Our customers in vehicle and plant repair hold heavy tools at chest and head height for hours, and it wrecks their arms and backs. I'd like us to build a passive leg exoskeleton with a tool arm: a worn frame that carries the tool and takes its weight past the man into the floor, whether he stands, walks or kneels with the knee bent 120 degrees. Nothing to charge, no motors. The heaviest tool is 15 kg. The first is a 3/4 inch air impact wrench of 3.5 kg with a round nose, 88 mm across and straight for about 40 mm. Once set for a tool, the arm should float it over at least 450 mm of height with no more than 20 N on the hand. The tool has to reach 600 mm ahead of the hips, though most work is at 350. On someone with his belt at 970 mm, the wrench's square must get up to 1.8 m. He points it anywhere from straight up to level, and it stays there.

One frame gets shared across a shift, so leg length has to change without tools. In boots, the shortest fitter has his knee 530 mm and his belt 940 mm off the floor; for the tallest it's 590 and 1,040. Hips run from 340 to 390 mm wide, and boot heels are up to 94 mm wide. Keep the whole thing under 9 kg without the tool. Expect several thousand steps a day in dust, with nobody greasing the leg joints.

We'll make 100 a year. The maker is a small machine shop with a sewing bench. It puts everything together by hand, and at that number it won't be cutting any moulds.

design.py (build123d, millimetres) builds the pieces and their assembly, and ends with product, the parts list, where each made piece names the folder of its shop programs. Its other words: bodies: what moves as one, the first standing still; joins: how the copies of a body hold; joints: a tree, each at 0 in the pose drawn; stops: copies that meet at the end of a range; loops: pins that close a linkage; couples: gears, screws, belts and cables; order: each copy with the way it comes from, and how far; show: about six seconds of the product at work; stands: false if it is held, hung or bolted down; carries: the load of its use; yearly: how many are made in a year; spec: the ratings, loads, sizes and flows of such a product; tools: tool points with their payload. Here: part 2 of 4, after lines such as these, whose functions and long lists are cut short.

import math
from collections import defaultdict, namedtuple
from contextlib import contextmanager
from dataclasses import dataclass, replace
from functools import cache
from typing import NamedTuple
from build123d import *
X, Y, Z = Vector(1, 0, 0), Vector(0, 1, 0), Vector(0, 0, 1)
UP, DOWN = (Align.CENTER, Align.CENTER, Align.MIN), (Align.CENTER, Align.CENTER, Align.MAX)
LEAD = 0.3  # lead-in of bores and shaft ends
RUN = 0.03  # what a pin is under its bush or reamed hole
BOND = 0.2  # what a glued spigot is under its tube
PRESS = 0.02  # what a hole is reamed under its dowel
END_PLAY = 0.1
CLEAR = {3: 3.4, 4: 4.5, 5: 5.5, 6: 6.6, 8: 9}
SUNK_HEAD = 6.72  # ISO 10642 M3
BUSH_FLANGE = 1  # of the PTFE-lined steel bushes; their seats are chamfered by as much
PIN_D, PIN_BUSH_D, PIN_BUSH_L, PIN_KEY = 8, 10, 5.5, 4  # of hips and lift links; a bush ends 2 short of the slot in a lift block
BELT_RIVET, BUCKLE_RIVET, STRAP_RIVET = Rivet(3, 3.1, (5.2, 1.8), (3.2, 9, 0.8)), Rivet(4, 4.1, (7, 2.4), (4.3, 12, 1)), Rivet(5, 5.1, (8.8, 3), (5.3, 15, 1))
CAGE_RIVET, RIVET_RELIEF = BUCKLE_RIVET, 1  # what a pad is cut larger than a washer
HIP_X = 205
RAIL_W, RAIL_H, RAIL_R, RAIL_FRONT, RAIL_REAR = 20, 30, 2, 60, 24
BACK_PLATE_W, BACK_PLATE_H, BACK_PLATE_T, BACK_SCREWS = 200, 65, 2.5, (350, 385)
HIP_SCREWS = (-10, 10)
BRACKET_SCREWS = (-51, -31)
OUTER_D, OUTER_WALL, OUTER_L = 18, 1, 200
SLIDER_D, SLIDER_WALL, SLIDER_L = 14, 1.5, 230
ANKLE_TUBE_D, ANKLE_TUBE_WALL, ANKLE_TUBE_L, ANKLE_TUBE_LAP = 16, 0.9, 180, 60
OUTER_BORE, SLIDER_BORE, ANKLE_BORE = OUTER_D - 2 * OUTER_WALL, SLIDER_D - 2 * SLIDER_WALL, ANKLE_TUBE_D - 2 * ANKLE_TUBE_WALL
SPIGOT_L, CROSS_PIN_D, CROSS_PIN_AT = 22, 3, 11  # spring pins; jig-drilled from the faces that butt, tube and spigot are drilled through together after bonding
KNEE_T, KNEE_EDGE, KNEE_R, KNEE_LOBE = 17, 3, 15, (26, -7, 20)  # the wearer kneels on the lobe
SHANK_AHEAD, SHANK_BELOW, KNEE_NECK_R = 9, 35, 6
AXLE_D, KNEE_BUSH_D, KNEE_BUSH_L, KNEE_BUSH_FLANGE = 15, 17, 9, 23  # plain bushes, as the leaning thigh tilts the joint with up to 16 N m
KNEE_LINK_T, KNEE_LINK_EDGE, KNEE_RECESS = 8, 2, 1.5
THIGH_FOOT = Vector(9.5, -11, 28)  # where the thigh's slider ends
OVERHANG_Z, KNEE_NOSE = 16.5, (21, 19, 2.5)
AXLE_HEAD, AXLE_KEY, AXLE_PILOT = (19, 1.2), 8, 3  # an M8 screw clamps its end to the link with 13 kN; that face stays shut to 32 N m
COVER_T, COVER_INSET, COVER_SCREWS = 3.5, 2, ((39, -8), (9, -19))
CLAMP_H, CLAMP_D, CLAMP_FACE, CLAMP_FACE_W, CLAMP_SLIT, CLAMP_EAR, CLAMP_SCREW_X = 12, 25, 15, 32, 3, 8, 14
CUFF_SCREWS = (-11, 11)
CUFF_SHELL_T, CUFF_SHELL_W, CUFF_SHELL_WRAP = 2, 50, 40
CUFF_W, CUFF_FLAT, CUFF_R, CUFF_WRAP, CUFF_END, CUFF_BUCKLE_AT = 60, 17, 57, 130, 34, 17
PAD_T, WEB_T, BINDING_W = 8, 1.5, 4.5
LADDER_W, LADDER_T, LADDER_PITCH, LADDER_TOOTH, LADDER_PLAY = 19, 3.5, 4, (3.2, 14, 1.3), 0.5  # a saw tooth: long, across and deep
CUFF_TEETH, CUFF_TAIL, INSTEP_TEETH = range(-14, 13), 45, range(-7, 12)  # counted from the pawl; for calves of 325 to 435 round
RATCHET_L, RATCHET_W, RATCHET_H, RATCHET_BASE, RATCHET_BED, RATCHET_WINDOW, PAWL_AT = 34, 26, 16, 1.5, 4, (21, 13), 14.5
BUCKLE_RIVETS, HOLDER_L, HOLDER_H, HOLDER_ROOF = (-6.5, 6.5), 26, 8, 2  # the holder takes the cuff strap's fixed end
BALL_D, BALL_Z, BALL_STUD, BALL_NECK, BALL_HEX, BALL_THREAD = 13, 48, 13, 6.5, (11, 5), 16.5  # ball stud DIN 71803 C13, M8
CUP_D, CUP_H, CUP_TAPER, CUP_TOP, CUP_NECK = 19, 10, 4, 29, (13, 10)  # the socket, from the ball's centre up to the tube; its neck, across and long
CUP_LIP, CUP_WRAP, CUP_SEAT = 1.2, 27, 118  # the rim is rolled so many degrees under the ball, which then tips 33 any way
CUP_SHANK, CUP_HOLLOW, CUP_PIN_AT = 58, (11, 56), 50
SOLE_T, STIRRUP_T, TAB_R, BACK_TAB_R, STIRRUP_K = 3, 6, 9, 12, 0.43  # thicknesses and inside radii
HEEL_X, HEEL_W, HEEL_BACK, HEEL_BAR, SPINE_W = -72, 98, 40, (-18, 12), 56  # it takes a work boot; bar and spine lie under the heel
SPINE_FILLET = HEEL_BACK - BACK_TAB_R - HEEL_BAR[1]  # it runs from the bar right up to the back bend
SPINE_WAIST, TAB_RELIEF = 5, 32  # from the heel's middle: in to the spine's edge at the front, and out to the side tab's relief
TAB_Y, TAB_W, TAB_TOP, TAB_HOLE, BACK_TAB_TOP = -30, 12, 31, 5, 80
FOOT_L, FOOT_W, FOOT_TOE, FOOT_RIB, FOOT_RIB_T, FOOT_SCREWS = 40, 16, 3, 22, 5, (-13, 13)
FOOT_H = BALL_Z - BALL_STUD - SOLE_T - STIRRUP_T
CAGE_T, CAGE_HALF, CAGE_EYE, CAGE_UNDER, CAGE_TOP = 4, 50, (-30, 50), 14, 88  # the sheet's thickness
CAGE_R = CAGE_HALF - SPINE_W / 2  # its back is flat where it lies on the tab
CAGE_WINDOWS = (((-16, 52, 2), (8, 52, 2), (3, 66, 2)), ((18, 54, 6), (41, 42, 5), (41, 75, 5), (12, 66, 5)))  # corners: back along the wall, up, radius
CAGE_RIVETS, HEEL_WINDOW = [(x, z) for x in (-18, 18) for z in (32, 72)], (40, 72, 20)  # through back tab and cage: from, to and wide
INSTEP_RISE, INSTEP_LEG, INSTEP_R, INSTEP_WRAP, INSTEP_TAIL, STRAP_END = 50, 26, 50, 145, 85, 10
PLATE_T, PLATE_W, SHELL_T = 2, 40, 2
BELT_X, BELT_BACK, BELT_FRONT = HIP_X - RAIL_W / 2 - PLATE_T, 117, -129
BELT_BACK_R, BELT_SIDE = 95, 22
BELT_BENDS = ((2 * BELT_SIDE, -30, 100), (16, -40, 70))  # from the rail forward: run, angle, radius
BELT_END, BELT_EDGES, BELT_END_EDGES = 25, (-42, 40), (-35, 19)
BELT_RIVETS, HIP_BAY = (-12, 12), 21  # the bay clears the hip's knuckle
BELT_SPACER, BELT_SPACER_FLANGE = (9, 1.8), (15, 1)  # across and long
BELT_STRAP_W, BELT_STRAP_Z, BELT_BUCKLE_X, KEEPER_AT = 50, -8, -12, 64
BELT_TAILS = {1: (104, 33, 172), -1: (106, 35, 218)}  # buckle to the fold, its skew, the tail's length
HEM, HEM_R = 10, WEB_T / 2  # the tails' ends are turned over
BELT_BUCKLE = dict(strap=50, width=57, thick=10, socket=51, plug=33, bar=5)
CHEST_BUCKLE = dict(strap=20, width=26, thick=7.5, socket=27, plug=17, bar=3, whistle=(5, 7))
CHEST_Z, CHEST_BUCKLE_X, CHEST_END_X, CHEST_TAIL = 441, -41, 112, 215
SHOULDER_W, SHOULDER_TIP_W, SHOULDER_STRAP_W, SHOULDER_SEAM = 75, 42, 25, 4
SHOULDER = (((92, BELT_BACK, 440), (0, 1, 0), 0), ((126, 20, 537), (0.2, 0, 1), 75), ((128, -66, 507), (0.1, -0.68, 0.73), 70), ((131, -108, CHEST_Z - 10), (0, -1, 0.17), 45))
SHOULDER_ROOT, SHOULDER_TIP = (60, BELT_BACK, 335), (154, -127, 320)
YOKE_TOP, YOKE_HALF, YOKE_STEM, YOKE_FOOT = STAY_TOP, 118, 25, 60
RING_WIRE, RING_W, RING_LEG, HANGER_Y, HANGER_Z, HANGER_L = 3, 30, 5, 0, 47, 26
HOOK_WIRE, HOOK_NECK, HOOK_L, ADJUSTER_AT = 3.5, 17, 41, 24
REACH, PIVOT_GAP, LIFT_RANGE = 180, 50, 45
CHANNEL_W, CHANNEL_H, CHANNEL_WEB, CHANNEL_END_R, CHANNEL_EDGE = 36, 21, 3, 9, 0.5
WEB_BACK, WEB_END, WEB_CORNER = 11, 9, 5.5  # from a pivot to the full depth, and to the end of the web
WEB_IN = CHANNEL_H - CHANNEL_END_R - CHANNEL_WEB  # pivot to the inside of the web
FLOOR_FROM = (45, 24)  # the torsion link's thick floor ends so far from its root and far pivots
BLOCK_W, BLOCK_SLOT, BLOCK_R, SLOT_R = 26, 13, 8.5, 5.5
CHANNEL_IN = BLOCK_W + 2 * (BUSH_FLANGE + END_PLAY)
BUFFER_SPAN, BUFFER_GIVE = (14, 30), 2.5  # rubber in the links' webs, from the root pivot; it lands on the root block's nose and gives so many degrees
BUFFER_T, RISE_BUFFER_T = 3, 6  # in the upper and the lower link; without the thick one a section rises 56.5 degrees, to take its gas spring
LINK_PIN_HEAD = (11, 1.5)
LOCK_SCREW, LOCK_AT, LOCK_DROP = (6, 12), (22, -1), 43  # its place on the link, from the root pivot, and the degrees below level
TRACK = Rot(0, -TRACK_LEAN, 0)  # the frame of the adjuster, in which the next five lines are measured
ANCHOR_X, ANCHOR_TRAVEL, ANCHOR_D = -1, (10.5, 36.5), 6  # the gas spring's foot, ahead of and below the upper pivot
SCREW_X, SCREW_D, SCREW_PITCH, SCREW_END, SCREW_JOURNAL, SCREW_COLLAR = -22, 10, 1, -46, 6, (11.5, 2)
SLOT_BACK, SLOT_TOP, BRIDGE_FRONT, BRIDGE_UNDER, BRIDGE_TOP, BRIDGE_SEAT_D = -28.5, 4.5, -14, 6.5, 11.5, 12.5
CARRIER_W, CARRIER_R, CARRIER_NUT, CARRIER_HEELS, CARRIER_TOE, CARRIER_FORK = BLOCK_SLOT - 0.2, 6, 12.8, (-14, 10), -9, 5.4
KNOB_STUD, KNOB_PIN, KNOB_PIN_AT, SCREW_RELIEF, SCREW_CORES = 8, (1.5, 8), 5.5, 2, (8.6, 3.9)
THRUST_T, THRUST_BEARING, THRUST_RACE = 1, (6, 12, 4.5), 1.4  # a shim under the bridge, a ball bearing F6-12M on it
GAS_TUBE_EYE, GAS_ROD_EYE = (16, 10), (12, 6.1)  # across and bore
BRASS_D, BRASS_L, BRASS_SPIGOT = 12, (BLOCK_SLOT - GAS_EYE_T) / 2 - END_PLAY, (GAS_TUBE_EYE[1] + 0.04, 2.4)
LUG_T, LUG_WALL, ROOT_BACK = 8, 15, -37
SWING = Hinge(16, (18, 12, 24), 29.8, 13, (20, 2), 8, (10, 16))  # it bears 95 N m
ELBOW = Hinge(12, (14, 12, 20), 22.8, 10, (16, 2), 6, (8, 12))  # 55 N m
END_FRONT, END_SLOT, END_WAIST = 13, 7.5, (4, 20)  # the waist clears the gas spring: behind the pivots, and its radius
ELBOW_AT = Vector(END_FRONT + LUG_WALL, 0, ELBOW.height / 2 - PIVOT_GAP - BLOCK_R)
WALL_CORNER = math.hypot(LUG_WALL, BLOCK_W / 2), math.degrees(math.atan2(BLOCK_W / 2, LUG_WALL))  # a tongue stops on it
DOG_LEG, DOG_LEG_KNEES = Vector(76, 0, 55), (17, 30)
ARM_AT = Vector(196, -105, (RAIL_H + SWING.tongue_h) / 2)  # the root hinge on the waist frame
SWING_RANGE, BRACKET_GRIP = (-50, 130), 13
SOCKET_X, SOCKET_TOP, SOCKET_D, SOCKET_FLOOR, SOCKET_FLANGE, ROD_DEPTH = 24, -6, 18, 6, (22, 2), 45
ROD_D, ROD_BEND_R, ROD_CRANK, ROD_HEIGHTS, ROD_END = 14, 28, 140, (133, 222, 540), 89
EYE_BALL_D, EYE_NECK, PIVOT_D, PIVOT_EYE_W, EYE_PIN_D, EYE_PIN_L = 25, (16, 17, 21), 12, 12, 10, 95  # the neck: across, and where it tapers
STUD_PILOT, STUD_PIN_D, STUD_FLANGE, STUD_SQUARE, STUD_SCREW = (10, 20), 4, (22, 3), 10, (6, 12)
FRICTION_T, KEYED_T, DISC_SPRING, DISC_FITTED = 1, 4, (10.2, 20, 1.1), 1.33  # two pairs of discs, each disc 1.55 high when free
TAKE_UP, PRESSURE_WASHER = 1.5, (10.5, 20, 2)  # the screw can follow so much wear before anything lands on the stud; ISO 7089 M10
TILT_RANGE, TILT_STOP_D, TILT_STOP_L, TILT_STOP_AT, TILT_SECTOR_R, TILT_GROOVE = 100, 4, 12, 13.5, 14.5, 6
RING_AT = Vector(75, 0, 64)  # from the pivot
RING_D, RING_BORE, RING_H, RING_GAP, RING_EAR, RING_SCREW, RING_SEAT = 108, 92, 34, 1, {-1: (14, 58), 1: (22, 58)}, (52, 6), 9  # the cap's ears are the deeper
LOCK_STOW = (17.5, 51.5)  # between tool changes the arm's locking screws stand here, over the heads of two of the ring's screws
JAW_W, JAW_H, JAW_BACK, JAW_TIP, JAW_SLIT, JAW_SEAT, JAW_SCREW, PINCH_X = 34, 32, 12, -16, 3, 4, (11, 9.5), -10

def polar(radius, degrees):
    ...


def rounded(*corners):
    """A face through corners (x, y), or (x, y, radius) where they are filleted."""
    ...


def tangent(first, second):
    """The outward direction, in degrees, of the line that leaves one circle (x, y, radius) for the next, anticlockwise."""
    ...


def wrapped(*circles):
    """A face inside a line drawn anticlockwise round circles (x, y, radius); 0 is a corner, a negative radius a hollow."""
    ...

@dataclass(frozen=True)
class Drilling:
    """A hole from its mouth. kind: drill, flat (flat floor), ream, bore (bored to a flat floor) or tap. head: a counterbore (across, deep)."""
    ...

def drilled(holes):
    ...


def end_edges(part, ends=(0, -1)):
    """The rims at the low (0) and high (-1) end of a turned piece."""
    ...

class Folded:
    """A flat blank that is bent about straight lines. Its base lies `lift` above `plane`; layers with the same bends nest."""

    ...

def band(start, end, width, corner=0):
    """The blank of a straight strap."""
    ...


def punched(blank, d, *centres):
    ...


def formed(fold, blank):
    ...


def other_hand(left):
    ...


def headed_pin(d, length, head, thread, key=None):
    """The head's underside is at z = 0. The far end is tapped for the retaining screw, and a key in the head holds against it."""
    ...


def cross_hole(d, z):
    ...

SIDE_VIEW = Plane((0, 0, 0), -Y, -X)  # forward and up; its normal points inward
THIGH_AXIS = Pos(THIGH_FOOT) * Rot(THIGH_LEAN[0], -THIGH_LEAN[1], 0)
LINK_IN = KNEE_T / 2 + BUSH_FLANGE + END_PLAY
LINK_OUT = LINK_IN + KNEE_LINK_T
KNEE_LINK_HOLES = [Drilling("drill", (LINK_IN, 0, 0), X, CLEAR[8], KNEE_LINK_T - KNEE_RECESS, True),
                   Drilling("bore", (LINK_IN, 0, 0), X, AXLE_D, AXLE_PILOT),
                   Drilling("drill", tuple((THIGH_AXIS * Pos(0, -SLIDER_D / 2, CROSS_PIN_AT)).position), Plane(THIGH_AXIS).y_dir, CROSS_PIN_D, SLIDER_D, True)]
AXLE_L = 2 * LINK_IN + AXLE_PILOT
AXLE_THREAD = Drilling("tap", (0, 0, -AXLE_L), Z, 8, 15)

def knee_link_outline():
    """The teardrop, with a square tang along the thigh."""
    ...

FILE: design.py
@cache
def knee_link_blank():
    with BuildPart() as blank:
        with BuildSketch(SIDE_VIEW.offset(-LINK_OUT)):
            add(knee_link_outline())
        extrude(amount=LINK_OUT - THIGH_FOOT.X + SLIDER_D / 2 + 1)
        fillet(blank.faces().sort_by(Axis.X)[-1].edges(), KNEE_LINK_EDGE)
        with Locations((LINK_IN, 0, OVERHANG_Z)):  # what is left above lands on the stop pin, and on the body's back at full flexion
            Box(KNEE_T, 6 * KNEE_R, 3 * KNEE_R, align=(Align.MAX, Align.CENTER, Align.MAX), mode=Mode.SUBTRACT)
        with BuildSketch(SIDE_VIEW.offset(-LINK_OUT)):
            add(wrapped((0, 0, KNEE_R - 4.5), (-THIGH_FOOT.Y, THIGH_FOOT.Z - 8, 3.5)))
        extrude(amount=KNEE_RECESS, mode=Mode.SUBTRACT)
    return blank.part


@cache
def make_left_knee_link():
    with BuildPart() as link:
        add(knee_link_blank())
        with Locations(THIGH_AXIS):
            Box(3 * SLIDER_D, 3 * SLIDER_D, 2 * SPIGOT_L, align=UP, mode=Mode.SUBTRACT)
            Cylinder((SLIDER_BORE - BOND) / 2, SPIGOT_L, align=UP)
        chamfer(link.faces().sort_by(Axis.Z)[-1].edges(), 0.5)
        add(drilled(KNEE_LINK_HOLES), mode=Mode.SUBTRACT)
    return link.part


@cache
def make_right_knee_link():
    return other_hand(make_left_knee_link())


@cache
def make_knee_axle():
    return headed_pin(AXLE_D - RUN, AXLE_L, AXLE_HEAD, AXLE_THREAD, AXLE_KEY)


@cache
def make_left_knee_cover():
    """The black inner face, over the axle's head."""
    lobe, face = (*KNEE_LOBE[:2], KNEE_LOBE[2] - COVER_INSET), SIDE_VIEW.offset(KNEE_T / 2)
    with BuildPart() as cover:
        with BuildSketch(face):
            add(wrapped((0, 0, KNEE_R - COVER_INSET), (SHANK_AHEAD, 7 - SHANK_BELOW, 6), lobe))
        extrude(amount=COVER_T)
        fillet(cover.faces().sort_by(Axis.X)[0].edges(), 1.5)
        with BuildSketch(face):
            Circle(KNEE_BUSH_FLANGE / 2 + 0.3)
        extrude(amount=BUSH_FLANGE + AXLE_HEAD[1] + 0.4, mode=Mode.SUBTRACT)
        with Locations(face.offset(COVER_T)):
            with Locations(*COVER_SCREWS):
                CounterSinkHole(CLEAR[3] / 2, SUNK_HEAD / 2, counter_sink_angle=90)
    return cover.part


@cache
def make_right_knee_cover():
    return other_hand(make_left_knee_cover())


# ================================================================ cuff, about the shank tube; the calf lies toward -x
CUFF_CLAMP_HOLES = [Drilling("ream", (0, 0, CLAMP_H / 2), -Z, OUTER_D, CLAMP_H, True),
                    Drilling("tap", (CLAMP_SCREW_X, -CLAMP_EAR, 0), Y, 4, 2 * CLAMP_EAR, True),
                    Drilling("drill", (CLAMP_SCREW_X, -CLAMP_EAR, 0), Y, CLEAR[4], CLAMP_EAR - CLAMP_SLIT / 2, True),
                    *(Drilling("tap", (-CLAMP_FACE, y, 0), X, 4, 7) for y in CUFF_SCREWS)]
CUFF_PLANE = Plane((-CLAMP_FACE - CUFF_SHELL_T, 0, 0), -Y, X)


@cache
def cuff_clamp_blank():
    half, tip, root = CLAMP_FACE_W / 2, CLAMP_SCREW_X + 5, math.sqrt((CLAMP_D / 2 + 1) ** 2 - CLAMP_EAR ** 2) - 4
    with BuildPart() as blank:
        with BuildSketch():
            corners = [(-CLAMP_FACE, half, 1), (-3, half, 5), (root, CLAMP_D / 2 - 1, 3), (root + 1.5, CLAMP_EAR, 1.6), (tip, CLAMP_EAR, 2)]
            add(rounded(*corners, *((x, -y, r) for x, y, r in corners[::-1])))
        extrude(amount=CLAMP_H / 2, both=True)
    return blank.part


@cache
def make_cuff_clamp():
    with BuildPart() as clamp:
        add(cuff_clamp_blank())
        add(drilled(CUFF_CLAMP_HOLES), mode=Mode.SUBTRACT)
        with Locations((CLAMP_D / 2, 0, 0)):
            Box(CLAMP_D, CLAMP_SLIT, CLAMP_H, mode=Mode.SUBTRACT)
    return clamp.part


def cuff_fold(thickness, lift, wrap):
    """Ends on the front wing."""
    fold = Folded(CUFF_PLANE, thickness, lift)
    return fold.restart(-X).turn(CUFF_FLAT, -wrap, CUFF_R).restart(X).turn(CUFF_FLAT, -wrap, CUFF_R)


def cuff_shell():
    fold = cuff_fold(CUFF_SHELL_T, 0, CUFF_SHELL_WRAP)
    return fold, punched(band(-fold.spot, fold.spot, CUFF_SHELL_W), CLEAR[4], *((y, 0) for y in CUFF_SCREWS))


def cuff_layer(thickness, lift):
    """With the middles of buckle and strap holder in the blank."""
    fold = cuff_fold(thickness, lift, CUFF_WRAP)
    end, seat = fold.spot + X * CUFF_END, fold.spot + X * CUFF_BUCKLE_AT
    return fold, punched(band(-end, end, CUFF_W, 5), 9, *((y, 0) for y in CUFF_SCREWS)), (seat, -seat)


def cuff_cover():
    fold, blank, seats = cuff_layer(WEB_T, -WEB_T)
    return fold, punched(blank, BUCKLE_RIVET.hole, *(seat + X * x for seat in seats for x in BUCKLE_RIVETS))


def cuff_pad():
    (fold, blank, seats), relief = cuff_layer(PAD_T, -WEB_T - PAD_T), BUCKLE_RIVET.washer[1] + RIVET_RELIEF
    half = X * (BUCKLE_RIVETS[1] + relief / 2)
    return fold, blank.cut(*(band(seat - half, seat + half, relief, 6) for seat in seats)).face()


def cuff_binding():
    """The tape along one edge of the cover."""
    fold = cuff_fold(WEB_T, 0, CUFF_WRAP)
    end, edge = fold.spot + X * (CUFF_END - 2), Y * ((CUFF_W - BINDING_W) / 2)
    return fold, band(edge - end, edge + end, BINDING_W, 1.5)


CUFF_WING = Plane(cuff_fold(WEB_T, 0, CUFF_WRAP).here())  # the front wing's outer face, x toward its end


def laddered(fold, blank, pawl, teeth):
    """A strap with saw teeth in its outer face. The ratchet's pawl stands against the steep flank at `pawl`."""
    long, across, deep = LADDER_TOOTH
    with BuildPart(mode=Mode.PRIVATE) as gap:
        with BuildSketch(Plane.XZ):
            Polygon((-long, LADDER_T), (0, LADDER_T - deep), (0, 2 * LADDER_T), (-long, 2 * LADDER_T), align=None)
        extrude(amount=across / 2, both=True)
    with BuildPart() as strap:
        add(fold.solid(blank))
        add([fold.over(spot) * Pos(spot) * gap.part for spot in (pawl + X * (k * LADDER_PITCH) for k in teeth)], mode=Mode.SUBTRACT)
    return strap.part


@cache
def make_cuff_strap():
    """Riveted to the rear wing; across the gap, through the buckle, and on round the shin."""
    across = lambda v: Vector(v.X, -v.Y, v.Z)
    fold = Folded(Plane(across(CUFF_WING.origin), across(CUFF_WING.x_dir), across(CUFF_WING.z_dir)), LADDER_T)
    fold.onto(Plane((CUFF_WING.from_local_coords((CUFF_END + 12, 0, RATCHET_BED)).X, 0, 0), z_dir=-X), 12).onto(CUFF_WING.offset(RATCHET_BED), 12)
    pawl = fold.flat(CUFF_WING.from_local_coords((CUFF_BUCKLE_AT - PAWL_AT, 0)))
    fold.turn(fold.run_to(CUFF_WING.origin), -CUFF_TAIL, CUFF_R + RATCHET_BED)
    blank = punched(band((0, 0), fold.spot + X * 8, LADDER_W, 3), BUCKLE_RIVET.hole, *((CUFF_BUCKLE_AT + x, 0) for x in BUCKLE_RIVETS))
    return laddered(fold, blank, pawl, CUFF_TEETH)


@cache
def make_cuff_shell():
    return formed(*cuff_shell())


@cache
def make_cuff_cover():
    return formed(*cuff_cover())


@cache
def make_cuff_pad():
    return formed(*cuff_pad())


@cache
def make_cuff_binding():
    return formed(*cuff_binding())


# ================================================================ ankle and stirrup
FOOT_HOLES = [Drilling("tap", (0, 0, FOOT_H), -Z, 8, BALL_THREAD + 2), *(Drilling("tap", (0, y, 0), Z, 4, 8.5) for y in FOOT_SCREWS)]
STIRRUP_HOLES = [*(Drilling("drill", (0, y, SOLE_T), Z, CLEAR[4], STIRRUP_T, True) for y in FOOT_SCREWS),
                 *(Drilling("drill", (HEEL_X + way * (HEEL_W / 2 + STIRRUP_T), TAB_Y, TAB_TOP - TAB_W / 2), X * -way, TAB_HOLE, STIRRUP_T, True) for way in (1, -1)),
                 *(Drilling("drill", (HEEL_X + x, HEEL_BACK + STIRRUP_T, z), -Y, CAGE_RIVET.hole, STIRRUP_T, True) for x, z in CAGE_RIVETS)]
CAGE_HOLES = [Drilling("drill", (x, HEEL_BACK + STIRRUP_T + CAGE_T, z), -Y, CAGE_RIVET.hole, CAGE_T, True) for x, z in CAGE_RIVETS]
INSTEP = Plane((0, *CAGE_EYE), X, Vector(0, *tuple(polar(1, 180 - INSTEP_RISE))[:2])).location  # on the cage's eyes, z over the instep


CUP_INSIDE, CUP_OUTSIDE = BALL_D / 2, BALL_D / 2 + CUP_LIP
CUP_RIM = 2 / 3 * (CUP_OUTSIDE ** 3 - CUP_INSIDE ** 3) / (CUP_OUTSIDE ** 2 - CUP_INSIDE ** 2) * math.sin(math.radians(CUP_WRAP))  # its length before it is rolled
CUP_HOLES = [Drilling("drill", (0, 0, -CUP_RIM), Z, BALL_D, CUP_RIM + CUP_INSIDE * math.tan(math.radians(CUP_SEAT / 4))),  # the ball bears in the drill's cone, greased
             Drilling("drill", (0, 0, CUP_TOP + CUP_SHANK), -Z, *CUP_HOLLOW), cross_hole(ANKLE_TUBE_D, CUP_TOP + CUP_PIN_AT)]


def ankle_socket(rim, holes=CUP_HOLES):
    """The origin is the ball's centre; rim: the section of its rim."""
    shank, top = (ANKLE_BORE - BOND) / 2, CUP_TOP + CUP_SHANK
    with BuildPart() as socket:
        with BuildSketch(Plane.XZ):
            add(rounded((0, 0), (CUP_D / 2 - 1, 0), (CUP_D / 2, 1), (CUP_D / 2, CUP_H), (ANKLE_TUBE_D / 2, CUP_H + CUP_TAPER), (ANKLE_TUBE_D / 2, CUP_TOP), (shank, CUP_TOP), (shank, top), (0, top)))
            with Locations((CUP_NECK[0] / 2, CUP_H + CUP_TAPER)):
                Rectangle(CUP_D, CUP_NECK[1], align=Align.MIN, mode=Mode.SUBTRACT)
        revolve(axis=Axis.Z)
        chamfer(end_edges(socket, [-1]), 0.8)
        add(drilled(holes), mode=Mode.SUBTRACT)
        with BuildSketch(Plane.XZ):
            add(rim)
        revolve(axis=Axis.Z)
    return socket.part


def ankle_socket_blank(holes=CUP_HOLES):
    return ankle_socket(rounded((CUP_INSIDE, 0), (CUP_INSIDE, -CUP_RIM), (CUP_OUTSIDE, -CUP_RIM), (CUP_OUTSIDE, 0)), holes)


@cache
def make_ankle_socket():
    """Its rim is rolled under the ball."""
    arcs = [Edge.make_three_point_arc(*(polar(radius, -CUP_WRAP * share) for share in (0, 0.5, 1))) for radius in (CUP_INSIDE, CUP_OUTSIDE)]
    return ankle_socket(Face(Wire([*arcs, *(Edge.make_line(arcs[0] @ end, arcs[1] @ end) for end in (0, 1))])))


@cache
def make_strut_foot():
    with BuildPart() as foot:
        with BuildSketch(Plane.YZ):
            Polygon((-FOOT_L / 2, 0), (FOOT_L / 2, 0), (FOOT_L / 2, FOOT_TOE), (FOOT_W / 2, FOOT_H), (-FOOT_W / 2, FOOT_H), (-FOOT_L / 2, FOOT_TOE), align=None)
        extrude(amount=FOOT_W / 2, both=True)
        with BuildSketch(Plane.XZ):
            Polygon((FOOT_W / 2, 0), (FOOT_RIB, 0), (FOOT_RIB, FOOT_TOE), (FOOT_W / 2, FOOT_H), align=None)
        extrude(amount=FOOT_RIB_T / 2, both=True)
        add(drilled(FOOT_HOLES), mode=Mode.SUBTRACT)
    return foot.part


def stirrup_outline(side, back, side_r=3, back_r=3):
    """Seen from above: the plate under the strut, the bar under the heel, and three arms that reach `side` and `back`."""
    spine, tab, pad, (front, rear) = SPINE_W / 2, TAB_W / 2, FOOT_L / 2 + 1, HEEL_BAR
    relief = (front - TAB_Y - tab) / 2
    return rounded((FOOT_RIB + 1, -pad, 15), (FOOT_RIB + 1, pad, 15), (-FOOT_W / 2 - 2, pad, 4), (-FOOT_W - 2, rear, 6), (HEEL_X + spine, rear, SPINE_FILLET),
                   (HEEL_X + spine, back, back_r), (HEEL_X - spine, back, back_r), (HEEL_X - spine, HEEL_BACK - BACK_TAB_R - 3, 10), (HEEL_X - SPINE_WAIST, TAB_Y + tab, 6),
                   (HEEL_X - side, TAB_Y + tab, side_r), (HEEL_X - side, TAB_Y - tab, side_r), (HEEL_X + side, TAB_Y - tab, side_r), (HEEL_X + side, TAB_Y + tab, side_r),
                   (HEEL_X + TAB_RELIEF, TAB_Y + tab, relief), (HEEL_X + TAB_RELIEF, front, relief), (-FOOT_W - 2, front, 4), (-FOOT_W / 2 - 2, -pad, 4))


def heel_window(x, floor):
    low, high, wide = HEEL_WINDOW
    return band((x, floor + low), (x, floor + high), wide, wide / 2)


def stirrup():
    fold, top = Folded(Plane.XY.offset(SOLE_T), STIRRUP_T, k=STIRRUP_K), SOLE_T + STIRRUP_T
    for heading in (X, -X):
        fold.restart(heading, (HEEL_X, TAB_Y)).fold(HEEL_W / 2 - TAB_R, 90, TAB_R, reach=TAB_W / 2 + 1)
    side = HEEL_X - fold.spot.X + TAB_TOP - TAB_R - top
    fold.restart(Y, (HEEL_X, 0)).fold(HEEL_BACK - BACK_TAB_R, 90, BACK_TAB_R, reach=SPINE_W / 2 + 1)
    floor = fold.spot.Y - BACK_TAB_R - top  # where the back tab's heights count from in the blank
    return fold, stirrup_outline(side, floor + BACK_TAB_TOP, TAB_W / 2, 10).cut(heel_window(HEEL_X, floor)).face()


def ground_pad():
    blank = stirrup_outline(HEEL_W / 2 - TAB_R, HEEL_BACK - BACK_TAB_R, back_r=0)
    return Folded(Plane.XY, SOLE_T), punched(blank, 9, *((0, y) for y in FOOT_SCREWS))


@cache
def make_left_stirrup():
    with BuildPart() as plate:
        add(formed(*stirrup()))
        add(drilled(STIRRUP_HOLES), mode=Mode.SUBTRACT)
    return plate.part


@cache
def make_right_stirrup():
    return other_hand(make_left_stirrup())


@cache
def make_ground_pad():
    return formed(*ground_pad())


def heel_cage():
    """Its bends, its outline with the strap eyes, and the windows of one wall. In the blank x runs round the heel, and y up from the floor."""
    back, flat, (eye_y, eye_z) = HEEL_BACK + STIRRUP_T, CAGE_HALF - CAGE_R, CAGE_EYE
    fold = Folded(Plane((0, back, 0), -X, Y), CAGE_T)
    for heading in (-X, X):
        fold.restart(heading).turn(flat, -90, CAGE_R)
    wall = fold.spot.X + back - CAGE_R
    half = [(flat - 10, CAGE_UNDER + 10, 10), (wall - 2, 12, -32), (wall - eye_y, eye_z, STRAP_END), (wall + 5, 52, 20), (wall - 20, 62, 20), (flat - 10, CAGE_TOP - 10, 10)]
    outline = wrapped(*half, *((-x, z, r) for x, z, r in half[::-1])).cut(heel_window(0, 0)).face()
    outline = punched(outline, STRAP_RIVET.hole, *((way * (wall - eye_y), eye_z) for way in (1, -1)))
    return fold, outline, [rounded(*((wall - y, z, r) for y, z, r in corners)) for corners in CAGE_WINDOWS]


@cache
def make_heel_cage():
    """An open basket of sheet round the heel; the origin is on the floor under the heel's middle."""
    fold, outline, (front, rear) = heel_cage()
    windows = [fold.frame * Solid.extrude(front, Z * CAGE_T), fold.opening(rear)]
    with BuildPart() as cage:
        add(fold.solid(outline))
        add([*windows, *(window.mirror(Plane.YZ) for window in windows)], mode=Mode.SUBTRACT)
        add(drilled(CAGE_HOLES), mode=Mode.SUBTRACT)
    return cage.part


def over_instep():
    return Folded(Plane((CAGE_HALF + CAGE_T, 0, 0), Z, X), LADDER_T).turn(INSTEP_LEG, -INSTEP_WRAP, INSTEP_R)


def pivoted(end):
    """The blank of a strap that turns on a rivet at the origin."""
    half = LADDER_W / 2
    return punched(rounded((-STRAP_END, -half, half), (end.X, -half, 4), (end.X, half, 4), (-STRAP_END, half, half)), STRAP_RIVET.hole, (0, 0))


INSTEP_BUCKLE = over_instep().here(RATCHET_L / 2 - 2, -RATCHET_BED)


@cache
def make_instep_strap():
    fold = over_instep()
    return laddered(fold, pivoted(fold.spot + X * INSTEP_TAIL), fold.flat(INSTEP_BUCKLE.position) + X * PAWL_AT, INSTEP_TEETH)


@cache
def make_buckle_strap():
    fold = Folded(Plane((-CAGE_HALF - CAGE_T, 0, 0), Z, -X), LADDER_T).onto(Plane(INSTEP_BUCKLE).offset(-LADDER_T), 8)
    seat = fold.flat(INSTEP_BUCKLE.position)
    return formed(fold, punched(pivoted(seat + X * (RATCHET_L / 2)), BUCKLE_RIVET.hole, *(seat + X * x for x in BUCKLE_RIVETS)))


# ================================================================ belt
BELT_SIDE_PLANE = Plane((BELT_X, BELT_SIDE, 0), -Y, X)  # the shell's outer face at the left rail, x forward
BELT_SPACER_BORE = Drilling("drill", (0, 0, 0), Z, CLEAR[5], BELT_SPACER[1] + BELT_SPACER_FLANGE[1], True)


def belt_layer(thickness, lift, screw_hole, rivet_hole):
    fold, tops, holes = Folded(Plane((0, BELT_BACK, 0), -X, Y), thickness, lift), [], []
    for heading in (X, -X):
        side = fold.restart(heading).turn(BELT_X - BELT_BACK_R, -90, BELT_BACK_R).spot + heading * BELT_SIDE
        rivets = fold.turn(*BELT_BENDS[0]).spot + heading * (BELT_BENDS[1][0] / 2)
        tops.append((side.X + heading.X * (BELT_SIDE - 4), fold.turn(*BELT_BENDS[1]).spot.X + heading.X * BELT_END))
        holes += [(2 * HIP_BAY, side + Y * (BELT_EDGES[0] - 2))] + [(screw_hole, side + X * y) for y in HIP_SCREWS] + [(rivet_hole, rivets + Y * z) for z in BELT_RIVETS]
    (a, b), (c, d), (low, high), (end_low, end_high) = *tops, BELT_EDGES, BELT_END_EDGES
    blank = rounded((a, low), (b, end_low, 5), (b, end_high, 5), (a, high), (c, high), (d, end_high, 5), (d, end_low, 5), (c, low))
    for size, centre in holes:
        blank = punched(blank, size, centre)
    return fold, blank


def belt_shell():
    return belt_layer(SHELL_T, -SHELL_T, BELT_SPACER[0] + 0.3, BELT_RIVET.hole)


def belt_pad():
    return belt_layer(PAD_T, -SHELL_T - PAD_T, BELT_SPACER_FLANGE[0] + RIVET_RELIEF, BELT_RIVET.washer[1] + RIVET_RELIEF)


def belt_plate():
    fold = Folded(BELT_SIDE_PLANE, PLATE_T).turn(*BELT_BENDS[0])
    blank = punched(band((0, 0), fold.spot + X * BELT_BENDS[1][0], PLATE_W, 4), CLEAR[5], *((BELT_SIDE + y, 0) for y in HIP_SCREWS))
    return fold, punched(blank, BELT_RIVET.hole, *(fold.spot + Vector(BELT_BENDS[1][0] / 2, z) for z in BELT_RIVETS))


def belt_strap(hand):
    """Sewn to the belt's end, round the buckle's bar, back through the keeper, and folded down as a tail."""
    end = Plane(Folded(BELT_SIDE_PLANE, WEB_T).turn(*BELT_BENDS[0]).turn(*BELT_BENDS[1]).here())
    sided = lambda v: Vector(hand * v.X, v.Y, v.Z)
    fold = Folded(Plane(sided(end.origin) + Z * BELT_STRAP_Z, sided(end.x_dir), sided(end.z_dir)), WEB_T).onto(Plane((0, BELT_FRONT, 0), z_dir=-Y), 25)
    bar, (fold_at, skew, tail) = (BELT_BUCKLE["socket"] + BELT_BUCKLE["plug"] - BELT_BUCKLE["bar"]) / 2, BELT_TAILS[hand]
    fold.fold(fold.run_to((BELT_BUCKLE_X + hand * bar, BELT_FRONT, 0)), 180, BELT_BUCKLE["bar"] / 2).fold(fold_at - bar, -180, WEB_T, -hand * skew).fold(tail, 180, HEM_R)
    return fold, band((0, 0), fold.spot + X * HEM, BELT_STRAP_W)


@cache
def make_belt_shell():
    return formed(*belt_shell())


@cache
def make_belt_pad():
    return formed(*belt_pad())


@cache
def make_belt_plate():
    return formed(*belt_plate())

@cache
def make_belt_spacer():
    """Its flange holds the cloth, and its barrel takes the screw's force to the plate."""
    with BuildPart() as spacer:
        Cylinder(BELT_SPACER[0] / 2, BELT_SPACER[1], align=UP)
        with Locations((0, 0, BELT_SPACER[1])):
            Cylinder(BELT_SPACER_FLANGE[0] / 2, BELT_SPACER_FLANGE[1], align=UP)
        chamfer(end_edges(spacer), LEAD)
        add(BELT_SPACER_BORE.solid(), mode=Mode.SUBTRACT)
    return spacer.part


@cache
def make_left_belt_strap():
    return formed(*belt_strap(1))


@cache
def make_right_belt_strap():
    return formed(*belt_strap(-1))


# ================================================================ harness, drawn for the left side
SHOULDER_PLANES = [Plane(point, z_dir=normal) for point, normal, _ in SHOULDER]
CHEST = Plane(SHOULDER_PLANES[-1].origin, X, SHOULDER_PLANES[-1].z_dir)
CHEST_MIDDLE = CHEST.from_local_coords((-CHEST.origin.X, CHEST_Z - CHEST.origin.Z))
HANGER = Vector(BELT_X + WEB_T + RING_WIRE / 2, HANGER_Y, HANGER_Z)  # the bar of the belt's D-ring


def over_shoulder(thickness, lift):
    """The fold from the back to the chest, its middle line in the blank, and a frame on each face."""
    fold = Folded(Plane(SHOULDER[0][0], Z, Y), thickness, lift)
    line, frames = [fold.flat(SHOULDER_ROOT), fold.flat(SHOULDER[0][0])], [fold.frame]
    for plane, (point, _, radius) in zip(SHOULDER_PLANES[1:], SHOULDER[1:]):
        line.append(fold.onto(plane, radius).flat(point))
        frames.append(fold.frame)
    return fold, [*line, fold.flat(SHOULDER_TIP)], frames


def ribbon(line, widths, corners):
    """A blank along a line, with a width and a corner radius at each of its points."""
    sides = [Z.cross(line[min(k + 1, len(line) - 1)] - line[max(k - 1, 0)]).normalized() * (width / 2) for k, width in enumerate(widths)]
    edge = lambda way: [((point + side * way).X, (point + side * way).Y, corner) for point, side, corner in zip(line, sides, corners)]
    return rounded(*edge(-1), *edge(1)[::-1])


def shoulder_layer(thickness, lift, seam=0):
    fold, line, _ = over_shoulder(thickness, lift)
    line.insert(-1, (line[-2] + line[-1]) / 2)
    widths = [SHOULDER_W] * (len(line) - 2) + [SHOULDER_W - 8, SHOULDER_TIP_W]
    return fold, ribbon(line, [width - 2 * seam for width in widths], [8] + [0] * (len(line) - 3) + [150, 16 - seam])


def shoulder_shell():
    """The pad's bound edge shows beside it."""
    return shoulder_layer(SHELL_T, -SHELL_T, SHOULDER_SEAM)


def shoulder_band():
    """Sewn across the webbing on top of the shoulder."""
    return Folded(Plane.XY, WEB_T), band((0, -SHOULDER_W / 2), (0, SHOULDER_W / 2), SHOULDER_STRAP_W)


def shoulder_pad():
    return shoulder_layer(PAD_T, -SHELL_T - PAD_T)


@cache
def shoulder_run():
    """The webbing on the pad, and on from its tip round the snap hook's bar; with the frame of that bar."""
    aim = HANGER + Z * (RING_LEG + RING_W / 2)
    for _ in range(4):  # the hook must hang in line with the strap and through the ring
        fold, line, _ = over_shoulder(WEB_T, 0)
        fold.spot, fold.heading = line[-1], (line[-1] - line[-2]).normalized()
        knee = Plane(fold.here(22))
        way = (aim - knee.origin).normalized()
        normal = knee.z_dir.cross(way - knee.x_dir).cross(way).normalized()
        normal *= math.copysign(1, normal.dot(knee.z_dir))
        fold.onto(Plane(aim, z_dir=normal), 8)
        run = fold.run_to(aim) - HOOK_L + RING_WIRE / 2 + 0.3
        bar = fold.here(run, WEB_T + HOOK_WIRE / 2)
        aim = HANGER + Z * RING_LEG - Vector(0, way.Y, way.Z).normalized() * (RING_W / 2) - normal * (WEB_T + HOOK_WIRE / 2)
    fold.fold(run, 180, HOOK_WIRE / 2)
    return fold, [*line[1:-1], fold.spot + fold.heading * 50], bar


def shoulder_strap():
    fold, line, _ = shoulder_run()
    return fold, ribbon(line, [SHOULDER_STRAP_W] * len(line), [0] * len(line))


def hanger_tab():
    """A loop round a D-ring's bar, which lies along y through the origin."""
    fold = Folded(Plane.XY.offset(-RING_WIRE / 2 - WEB_T), WEB_T).fold(0, 188, RING_WIRE / 2)
    return fold, band((-HANGER_L, 0), fold.spot + X * (HANGER_L - 5), SHOULDER_STRAP_W)


def chest_strap(hand):
    bar = (CHEST_BUCKLE["socket"] + CHEST_BUCKLE["plug"] - CHEST_BUCKLE["bar"]) / 2
    fold = Folded(Plane(CHEST_MIDDLE + X * (hand * CHEST_END_X), X * -hand, CHEST.z_dir), WEB_T)
    fold.fold(CHEST_END_X - hand * CHEST_BUCKLE_X - bar, 180 if hand > 0 else 186, CHEST_BUCKLE["bar"] / 2)
    if hand > 0:
        fold.fold(12, -180, WEB_T, -45).fold(CHEST_TAIL, 180, HEM_R)  # the tail hangs down the chest
    return fold, band((0, 0), fold.spot + X * (HEM if hand > 0 else 28), CHEST_BUCKLE["strap"])


def back_yoke():
    """Joins the shoulder pads to the back plate and the belt"""
    half = [(YOKE_FOOT, BELT_EDGES[0] + 30, 6), (YOKE_FOOT, BELT_EDGES[1], 20), (YOKE_STEM, 110, 80), (YOKE_STEM, 250, 80), (YOKE_HALF - 10, YOKE_TOP - BACK_PLATE_H - 10, 30), (YOKE_HALF, YOKE_TOP, 8)]
    blank = punched(rounded(*half, *((-x, z, r) for x, z, r in half[::-1])), BELT_SPACER[0] + 0.3, *((0, z) for z in BACK_SCREWS))
    return Folded(Plane((0, BELT_BACK, 0), -X, Y), SHELL_T), blank


@cache
def make_left_shoulder_shell():
    return formed(*shoulder_shell())


@cache
def make_right_shoulder_shell():
    return other_hand(make_left_shoulder_shell())


@cache
def make_left_shoulder_pad():
    return formed(*shoulder_pad())


@cache
def make_right_shoulder_pad():
    return other_hand(make_left_shoulder_pad())


@cache
def make_left_shoulder_strap():
    return formed(*shoulder_strap())


@cache
def make_right_shoulder_strap():
    return other_hand(make_left_shoulder_strap())


@cache
def make_shoulder_band():
    return formed(*shoulder_band())


@cache
def make_hanger_tab():
    return formed(*hanger_tab())


@cache
def make_left_chest_strap():
    return formed(*chest_strap(1))


@cache
def make_right_chest_strap():
    return formed(*chest_strap(-1))


@cache
def make_back_yoke():
    return formed(*back_yoke())


# ================================================================ spring arm
def hinge_seat(hinge, x, z):
    return Drilling("ream", (x, 0, z + hinge.tongue_h / 2), -Z, hinge.bush[0], hinge.tongue_h, True, lead=BUSH_FLANGE)


def lug_hole(hinge, at, side=1):
    return Drilling("ream", (at.X, 0, at.Z + side * hinge.height / 2), Z * -side, hinge.d, hinge.height, True)


def lug_planes(hinge, at):
    return [Plane.XY.offset(at.Z + z) for z in (hinge.gap / 2, -hinge.height / 2)]


def root_hinge(hinge):
    return Vector(ROOT_BACK - LUG_WALL, 0, BLOCK_R - hinge.height / 2)


def on_screw(kind, height, way, d, depth, **words):
    """A hole in line with the adjusting screw."""
    return Drilling(kind, tuple((TRACK * Pos(SCREW_X, 0, height)).position), Plane(TRACK).z_dir * way, d, depth, **words)


def hinge_thread(hinge):
    return Drilling("tap", (0, 0, -hinge.height - END_PLAY), Z, hinge.screw[0], hinge.screw[1] + 2.5)


BLOCK_UNDER = -PIVOT_GAP - BLOCK_R
BUSH_SEATS = [Drilling("ream", (0, BLOCK_W / 2, z), -Y, PIN_BUSH_D, BLOCK_W, True, lead=BUSH_FLANGE) for z in (0, -PIVOT_GAP)]
SCREW_HOLES = [on_screw("flat", BRIDGE_TOP + THRUST_BEARING[2], -1, BRIDGE_SEAT_D, THRUST_BEARING[2]),
               on_screw("ream", BRIDGE_TOP, -1, SCREW_JOURNAL, BRIDGE_TOP - SLOT_TOP, through=True, lead=0),
               on_screw("flat", BLOCK_UNDER, 1, BRIDGE_SEAT_D, BRIDGE_UNDER - BLOCK_UNDER)]
LOCK_SPOT = Vector(*LOCK_AT).rotate(Axis.Z, -LOCK_DROP)
LOCK_HOLE = Drilling("tap", (LOCK_SPOT.X, BLOCK_W / 2, LOCK_SPOT.Y), -Y, LOCK_SCREW[0], (BLOCK_W - BLOCK_SLOT) / 2, True)
ELBOW_BLOCK_HOLES = [*BUSH_SEATS, lug_hole(ELBOW, ELBOW_AT, -1)]
SOCKET_DEPTH = SOCKET_TOP - BLOCK_UNDER - SOCKET_FLOOR
ROD_BLOCK_HOLES = [*BUSH_SEATS, Drilling("drill", (SOCKET_X, 0, BLOCK_UNDER), Z, CLEAR[6], SOCKET_FLOOR, True), Drilling("bore", (SOCKET_X, 0, SOCKET_TOP), -Z, SOCKET_D, SOCKET_DEPTH)]
BRACKET_HOLES = [hinge_seat(SWING, 0, 0),
                 *(Drilling("drill", (HIP_X - ARM_AT.X, y - ARM_AT.Y, SWING.tongue_h / 2), -Z, CLEAR[8], SWING.tongue_h, True, (14, SWING.tongue_h - BRACKET_GRIP)) for y in BRACKET_SCREWS)]
DOG_LEG_HOLES = [hinge_seat(ELBOW, 0, 0), hinge_seat(ELBOW, DOG_LEG.X, DOG_LEG.Z)]
LIFT_LINK_HOLES = [*(Drilling("ream", (way * REACH / 2, CHANNEL_W / 2, 0), -Y, PIN_D, CHANNEL_W, True) for way in (-1, 1)),
                   Drilling("drill", (LOCK_AT[0] - REACH / 2, CHANNEL_W / 2, LOCK_AT[1]), -Y, CLEAR[6], (CHANNEL_W - CHANNEL_IN) / 2, True)]  # for the locking screw; only the upper links use it
CARRIER_HOLES = [Drilling("ream", (0, CARRIER_W / 2, 0), -Y, ANCHOR_D - PRESS, CARRIER_W, True),
                 Drilling("tap", (SCREW_X - ANCHOR_X, 0, CARRIER_HEELS[1]), -Z, SCREW_D, CARRIER_HEELS[1] - CARRIER_HEELS[0], True, pitch=SCREW_PITCH)]
LINK_PIN_L = CHANNEL_W + END_PLAY
LINK_PIN_THREAD = Drilling("tap", (0, 0, -LINK_PIN_L), Z, 5, 12)
BRASS_BORE = Drilling("drill", (0, 0, -BRASS_SPIGOT[1]), Z, PIN_D + 0.1, BRASS_L + BRASS_SPIGOT[1], True)
ROD_BUSH_HOLES = [Drilling("drill", (0, 0, SOCKET_FLANGE[1]), -Z, CLEAR[6], SOCKET_FLANGE[1] + SOCKET_DEPTH, True), Drilling("bore", (0, 0, SOCKET_FLANGE[1]), -Z, ROD_D + 0.2, ROD_DEPTH)]
KNOB_SEAT = BRIDGE_TOP + THRUST_BEARING[2] + END_PLAY
KNOB_PIN_HOLE = Drilling("drill", (0, -2.5, KNOB_SEAT + KNOB_PIN_AT), Y, KNOB_PIN[0], 5, True)


@cache
def make_root_bracket():
    """Stands on the left rail. Its horn stops the arm's swing inward, its waist outward."""
    inward, outward = SWING_RANGE
    horn = Vector(-11, 2 - LUG_WALL).rotate(Axis.Z, inward)
    corner = polar(WALL_CORNER[0], outward + WALL_CORNER[1] - 90)
    flank = tangent((0, 0, SWING.tongue_r), (corner.X, corner.Y, 0))
    waist = corner + polar(2, flank + 90) + polar(6, flank)
    rail, end = HIP_X - ARM_AT.X, BRACKET_SCREWS[1] - ARM_AT.Y + 11
    with BuildPart() as bracket:
        with BuildSketch():
            add(wrapped((0, 0, SWING.tongue_r), (waist.X, waist.Y, -6), (rail + RAIL_W / 2 - 10, 47, 10), (rail + RAIL_W / 2 - 4, end - 4, 4), (rail - RAIL_W / 2 + 4, end - 4, 4),
                        (rail - RAIL_W / 2 - 20, 62, -20), (-7, 14, 12), (horn.X, horn.Y, 2)))
        extrude(amount=SWING.tongue_h / 2, both=True)
        add(drilled(BRACKET_HOLES), mode=Mode.SUBTRACT)
    return bracket.part


def root_block(hinge):
    """Two cheeks on a back wall. The links' buffers land on the two slopes of its nose."""
    at, under, (near, far) = root_hinge(hinge), BLOCK_R - hinge.height, BUFFER_SPAN
    slope = lambda buffer: [(Vector(along, WEB_IN - buffer - radius).rotate(Axis.Z, -LIFT_RANGE), radius) for along, radius in ((far - 2, 2), (near, -6))]
    nose = [(p.X, -PIVOT_GAP - p.Y, radius) for p, radius in slope(RISE_BUFFER_T)[::-1]] + [(p.X, p.Y, radius) for p, radius in slope(BUFFER_T)]
    with BuildPart() as block:
        with BuildSketch(Plane.XZ):
            add(wrapped((0, 0, BLOCK_R), (ROOT_BACK, BLOCK_R, 0), (ROOT_BACK, under, 0), (ROOT_BACK + 1, under - 6, -6), (ROOT_BACK / 2, BLOCK_UNDER + 3, 3), (0, -PIVOT_GAP, BLOCK_R), *nose))
        extrude(amount=BLOCK_W / 2, both=True)
        with BuildSketch(*lug_planes(hinge, at)):
            add(wrapped((at.X, 0, BLOCK_W / 2), (ROOT_BACK, -BLOCK_W / 2, 0), (ROOT_BACK, BLOCK_W / 2, 0)))
        extrude(amount=LUG_T)
        with BuildSketch(Plane(TRACK * Plane.XZ.location)):
            with Locations((ANCHOR_X, -sum(ANCHOR_TRAVEL) / 2)):
                SlotCenterToCenter(ANCHOR_TRAVEL[1] - ANCHOR_TRAVEL[0], ANCHOR_D + 0.1, rotation=90)
        extrude(amount=BLOCK_W, both=True, mode=Mode.SUBTRACT)
        with BuildSketch(Plane(TRACK * Plane.YZ.offset(SLOT_BACK).location)):
            add(rounded((-BLOCK_SLOT / 2, -2 * PIVOT_GAP), (BLOCK_SLOT / 2, -2 * PIVOT_GAP), (BLOCK_SLOT / 2, SLOT_TOP, SLOT_R), (-BLOCK_SLOT / 2, SLOT_TOP, SLOT_R)))
        extrude(amount=BRIDGE_FRONT - SLOT_BACK, mode=Mode.SUBTRACT)
        with Locations(TRACK * Pos(BRIDGE_FRONT, 0, 0)):
            Box(PIVOT_GAP, BLOCK_SLOT, 3 * PIVOT_GAP, align=(Align.MIN, Align.CENTER, Align.CENTER), mode=Mode.SUBTRACT)
        add(drilled([*BUSH_SEATS, lug_hole(hinge, at), *SCREW_HOLES, LOCK_HOLE]), mode=Mode.SUBTRACT)
    return block.part


@cache
def make_first_root_block():
    return root_block(SWING)


@cache
def make_second_root_block():
    return root_block(ELBOW)


def end_cheeks():
    """The far block of a section, before its lugs or socket; the origin is on the upper pivot."""
    with BuildPart() as cheeks:
        with BuildSketch(Plane.XZ):
            add(wrapped((0, 0, BLOCK_R), (-sum(END_WAIST), -PIVOT_GAP / 2, -END_WAIST[1]), (0, -PIVOT_GAP, BLOCK_R), (END_FRONT, BLOCK_UNDER, 0), (END_FRONT, SOCKET_TOP + 3, 0)))
        extrude(amount=BLOCK_W / 2, both=True)
        with Locations((END_SLOT, 0, 0)):
            Box(BLOCK_W, BLOCK_SLOT, 3 * PIVOT_GAP, align=(Align.MAX, Align.CENTER, Align.CENTER), mode=Mode.SUBTRACT)
        with Locations((0, 0, SOCKET_TOP)):
            Box(3 * END_FRONT, BLOCK_SLOT, BLOCK_W, align=UP, mode=Mode.SUBTRACT)
    return cheeks.part


@cache
def make_elbow_block():
    with BuildPart() as block:
        add(end_cheeks())
        with BuildSketch(*lug_planes(ELBOW, ELBOW_AT)):
            add(wrapped((ELBOW_AT.X, 0, BLOCK_W / 2), (END_FRONT, BLOCK_W / 2, 0), (END_FRONT, -BLOCK_W / 2, 0)))
        extrude(amount=LUG_T)
        add(drilled(ELBOW_BLOCK_HOLES), mode=Mode.SUBTRACT)
    return block.part


@cache
def make_rod_block():
    with BuildPart() as block:
        add(end_cheeks())
        with BuildSketch(Plane.XY.offset(BLOCK_UNDER)):
            add(wrapped((SOCKET_X, 0, BLOCK_W / 2), (END_FRONT, BLOCK_W / 2, 0), (END_FRONT, -BLOCK_W / 2, 0)))
        extrude(amount=SOCKET_TOP - BLOCK_UNDER)
        add(drilled(ROD_BLOCK_HOLES), mode=Mode.SUBTRACT)
    return block.part


@cache
def make_dog_leg():
    (near, far), half, radius = DOG_LEG_KNEES, ELBOW.tongue_h / 2, ELBOW.tongue_r
    with BuildPart() as link:
        with BuildSketch(Plane.XZ):
            lower = [(near, half, 4.5), (-radius, half), (-radius, -half), (far, -half, 4.5)]
            add(rounded(*lower, *((DOG_LEG.X - x, DOG_LEG.Z - z, *r) for x, z, *r in lower)))
        extrude(amount=radius, both=True)
        with BuildSketch(Plane.XY.offset(-2 * half)):
            add(wrapped((0, 0, radius), (DOG_LEG.X, 0, radius)))
        extrude(amount=DOG_LEG.Z + 4 * half, mode=Mode.INTERSECT)
        add(drilled(DOG_LEG_HOLES), mode=Mode.SUBTRACT)
    return link.part


@cache
def channel_blank():
    """Web up; the origin is midway between the pivots. The flanges' edges lead it on over the bushes."""
    with BuildPart() as blank:
        with Locations((0, 0, WEB_IN + CHANNEL_WEB)):
            Box(REACH + 2 * CHANNEL_END_R, CHANNEL_W, CHANNEL_H, align=DOWN)
        with Locations((0, 0, WEB_IN)):
            Box(2 * REACH, CHANNEL_IN, CHANNEL_H, align=DOWN, mode=Mode.SUBTRACT)
        chamfer(blank.edges().filter_by(Axis.X).group_by(Axis.Z)[0], CHANNEL_EDGE)
    return blank.part


@cache
def make_lift_link():
    half, top = REACH / 2, WEB_IN + CHANNEL_WEB
    with BuildPart() as link:
        add(channel_blank())
        with BuildSketch(Plane.XZ):
            add(wrapped((-half, 0, CHANNEL_END_R), (half, 0, CHANNEL_END_R), (half - WEB_BACK, top, 0), (WEB_BACK - half, top, 0)))
        extrude(amount=CHANNEL_W, both=True, mode=Mode.INTERSECT)
        with BuildSketch():
            add([band((way * (half - WEB_END), 0), (way * REACH, 0), CHANNEL_IN, WEB_CORNER) for way in (-1, 1)])
        extrude(amount=top, mode=Mode.SUBTRACT)
        add(drilled(LIFT_LINK_HOLES), mode=Mode.SUBTRACT)
    return link.part


@cache
def make_torsion_link():
    """The first section's lower link. With the elbow square the rated tool twists it with 50 N m: 1.6 kN on an eye, and 72 MPa on a bush."""
    root, far = FLOOR_FROM[0] - REACH / 2, REACH / 2 - FLOOR_FROM[1]
    with BuildPart() as link:
        add(make_lift_link())
        with BuildSketch():
            add(band((root - WEB_CORNER, 0), (far + WEB_CORNER, 0), CHANNEL_IN))
            add([band((end, 0), (way * REACH, 0), CHANNEL_IN, WEB_CORNER) for end, way in ((root, -1), (far, 1))], mode=Mode.SUBTRACT)
        extrude(amount=WEB_IN)
    return link.part


def lift_buffer(thickness):
    return Folded(Plane.XY.offset(WEB_IN - thickness), thickness), band(*((x - REACH / 2, 0) for x in BUFFER_SPAN), BLOCK_W, 1)


@cache
def make_lift_buffer():
    return formed(*lift_buffer(BUFFER_T))


@cache
def make_rise_buffer():
    return formed(*lift_buffer(RISE_BUFFER_T))


@cache
def make_carrier():
    """The adjusting screw's nut, with a fork for the gas spring; the origin is on the anchor pin. Its heels bear on the block's back wall."""
    back, (low, high) = SLOT_BACK - ANCHOR_X + RUN, CARRIER_HEELS
    pin = (TRACK.inverse() * Pos(0, 0, -PIVOT_GAP)).position - Vector(ANCHOR_X, 0, -ANCHOR_TRAVEL[1])  # the lower link's, which it comes down on
    with BuildPart() as carrier:
        with BuildSketch(Plane.XZ):
            add(wrapped((0, 0, CARRIER_R), (back + CARRIER_NUT, high, 0), (back, high, 0), (back, low, 0), (back + CARRIER_NUT, CARRIER_TOE, 0), (pin.X, pin.Z, -PIN_D / 2 - 0.5)))
        extrude(amount=CARRIER_W / 2, both=True)
        with BuildSketch():
            SlotCenterToCenter(GAS_ROD_EYE[0], CARRIER_FORK)
        extrude(amount=high, both=True, mode=Mode.SUBTRACT)
        add(drilled(CARRIER_HOLES), mode=Mode.SUBTRACT)
    return carrier.part


@cache
def adjusting_screw_blank():
    under = BRIDGE_UNDER - THRUST_T - SCREW_COLLAR[1]
    with BuildPart() as screw:
        with Locations((0, 0, under)):
            Cylinder(SCREW_COLLAR[0] / 2, SCREW_COLLAR[1], align=UP)
            Cylinder((SCREW_JOURNAL - RUN) / 2, KNOB_SEAT - under, align=UP)
            Cylinder(SCREW_D / 2, under - SCREW_END, align=DOWN)  # M10 x 1
        with Locations((0, 0, KNOB_SEAT)):
            Cylinder(2.5, KNOB_STUD, align=UP)  # M5, for the knob
        chamfer(end_edges(screw), 0.6)
        for z, d, core in zip((under - SCREW_RELIEF, KNOB_SEAT), (SCREW_D, 5), SCREW_CORES):  # thread reliefs
            with Locations((0, 0, z)):
                Cylinder(d / 2, SCREW_RELIEF, align=UP, mode=Mode.SUBTRACT)
                Cylinder(core / 2, SCREW_RELIEF, align=UP)
    return screw.part


@cache
def make_adjusting_screw():
    with BuildPart() as screw:
        add(adjusting_screw_blank())
        add(KNOB_PIN_HOLE.solid(), mode=Mode.SUBTRACT)
    return screw.part


@cache
def make_link_pin():
    return headed_pin(PIN_D - RUN, LINK_PIN_L, LINK_PIN_HEAD, LINK_PIN_THREAD, PIN_KEY)


def hinge_pin(hinge):
    return headed_pin(hinge.d - RUN, hinge.height + END_PLAY, hinge.head, hinge_thread(hinge), hinge.key)


@cache
def make_swing_pin():
    return hinge_pin(SWING)


@cache
def make_elbow_pin():
    return hinge_pin(ELBOW)


@cache
def make_eye_collar():
    """Pressed into the gas spring's eye, one from each side."""
    with BuildPart() as collar:
        Cylinder(BRASS_D / 2, BRASS_L, align=UP)
        Cylinder(BRASS_SPIGOT[0] / 2, BRASS_SPIGOT[1], align=DOWN)
        chamfer(end_edges(collar), LEAD)
        add(BRASS_BORE.solid(), mode=Mode.SUBTRACT)
    return collar.part


@cache
def make_rod_bush():
    with BuildPart() as bush:
        Cylinder(SOCKET_FLANGE[0] / 2, SOCKET_FLANGE[1], align=UP)
        Cylinder((SOCKET_D + 0.1) / 2, SOCKET_DEPTH, align=DOWN)
        chamfer(end_edges(bush), 0.5)
        add(drilled(ROD_BUSH_HOLES), mode=Mode.SUBTRACT)
    return bush.part


# ================================================================ rod and tool clamp
ROD_PATH = [(0, 0, 0), (0, 0, ROD_HEIGHTS[0]), (-ROD_CRANK, 0, ROD_HEIGHTS[1]), (-ROD_CRANK, 0, ROD_HEIGHTS[2]), (-ROD_END, 0, ROD_HEIGHTS[2])]
ROD_HOLES = [Drilling("tap", ROD_PATH[0], Z, 5, 11.5), Drilling("drill", ROD_PATH[-1], -X, STUD_PILOT[0], STUD_PILOT[1] + 2),
             Drilling("drill", (-ROD_END - STUD_PILOT[1] / 2, -ROD_D / 2, ROD_HEIGHTS[2]), Y, STUD_PIN_D, ROD_D, True)]
EYE_FROM = STUD_FLANGE[1] + FRICTION_T  # along the stud, from the rod's end
KEYED_FROM = EYE_FROM + PIVOT_EYE_W + FRICTION_T
DISC_PAIR = DISC_FITTED + DISC_SPRING[2]
STACK_END = KEYED_FROM + KEYED_T + 2 * DISC_PAIR
SCREW_SEAT = STACK_END + PRESSURE_WASHER[2]
SQUARE_FROM, SQUARE_TO, STUD_END = KEYED_FROM - TAKE_UP, KEYED_FROM + KEYED_T - TAKE_UP, SCREW_SEAT - TAKE_UP
STUD_HOLES = [Drilling("tap", (0, 0, STUD_END), -Z, STUD_SCREW[0], STUD_SCREW[1] + 1), Drilling("drill", (0, -STUD_PILOT[0] / 2, -STUD_PILOT[1] / 2), Y, STUD_PIN_D, STUD_PILOT[0], True)]
PIVOT_EYE_HOLES = [Drilling("ream", (PIVOT_EYE_W / 2, 0, 0), -X, PIVOT_D, PIVOT_EYE_W, True),
                   Drilling("ream", (-PIVOT_EYE_W / 2, 0, TILT_STOP_AT), X, TILT_STOP_D - PRESS, TILT_STOP_L - EYE_FROM)]
JAW_SPOTS = [(y * JAW_SCREW[0], z * JAW_SCREW[1]) for y in (-1, 1) for z in (-1, 1)]
RING_SPOTS = [(y * RING_SCREW[0], z * RING_SCREW[1]) for y in (-1, 1) for z in (-1, 1)]
PIN_CLAMP_HOLES = [Drilling("ream", (0, 0, JAW_H / 2), -Z, EYE_PIN_D, JAW_H, True),
                   Drilling("tap", (PINCH_X, JAW_W / 2, 0), -Y, 5, 28.5),
                   Drilling("drill", (PINCH_X, JAW_W / 2, 0), -Y, CLEAR[5], (JAW_W - JAW_SLIT) / 2, True, (9, 7)),
                   *(Drilling("drill", (JAW_TIP, y, z), X, CLEAR[5], JAW_BACK - JAW_TIP, True, (9, JAW_SEAT - JAW_TIP)) for y, z in JAW_SPOTS)]
RING_BASE_HOLES = [*(Drilling("tap", (JAW_BACK - RING_AT.X, y, z), X, 5, 13.5) for y, z in JAW_SPOTS), *(Drilling("tap", (-RING_GAP / 2, y, z), -X, 5, 12) for y, z in RING_SPOTS)]
RING_CAP_HOLES = [*(Drilling("drill", (RING_SEAT, y, z), -X, CLEAR[5], RING_SEAT - RING_GAP / 2, True) for y, z in RING_SPOTS),
                  *(Drilling("tap", (LOCK_STOW[0], way * LOCK_STOW[1], RING_H / 2), -Z, LOCK_SCREW[0], LOCK_SCREW[1] + 0.5, True) for way in (1, -1))]


@cache
def make_cranked_rod():
    with BuildPart() as rod:
        with BuildLine() as path:
            FilletPolyline(*ROD_PATH, radius=ROD_BEND_R)
        with BuildSketch():
            Circle(ROD_D / 2)
        sweep(path=path.line)
        chamfer(rod.faces().filter_by(GeomType.PLANE).edges(), 0.5)
        add(drilled(ROD_HOLES), mode=Mode.SUBTRACT)
    return rod.part
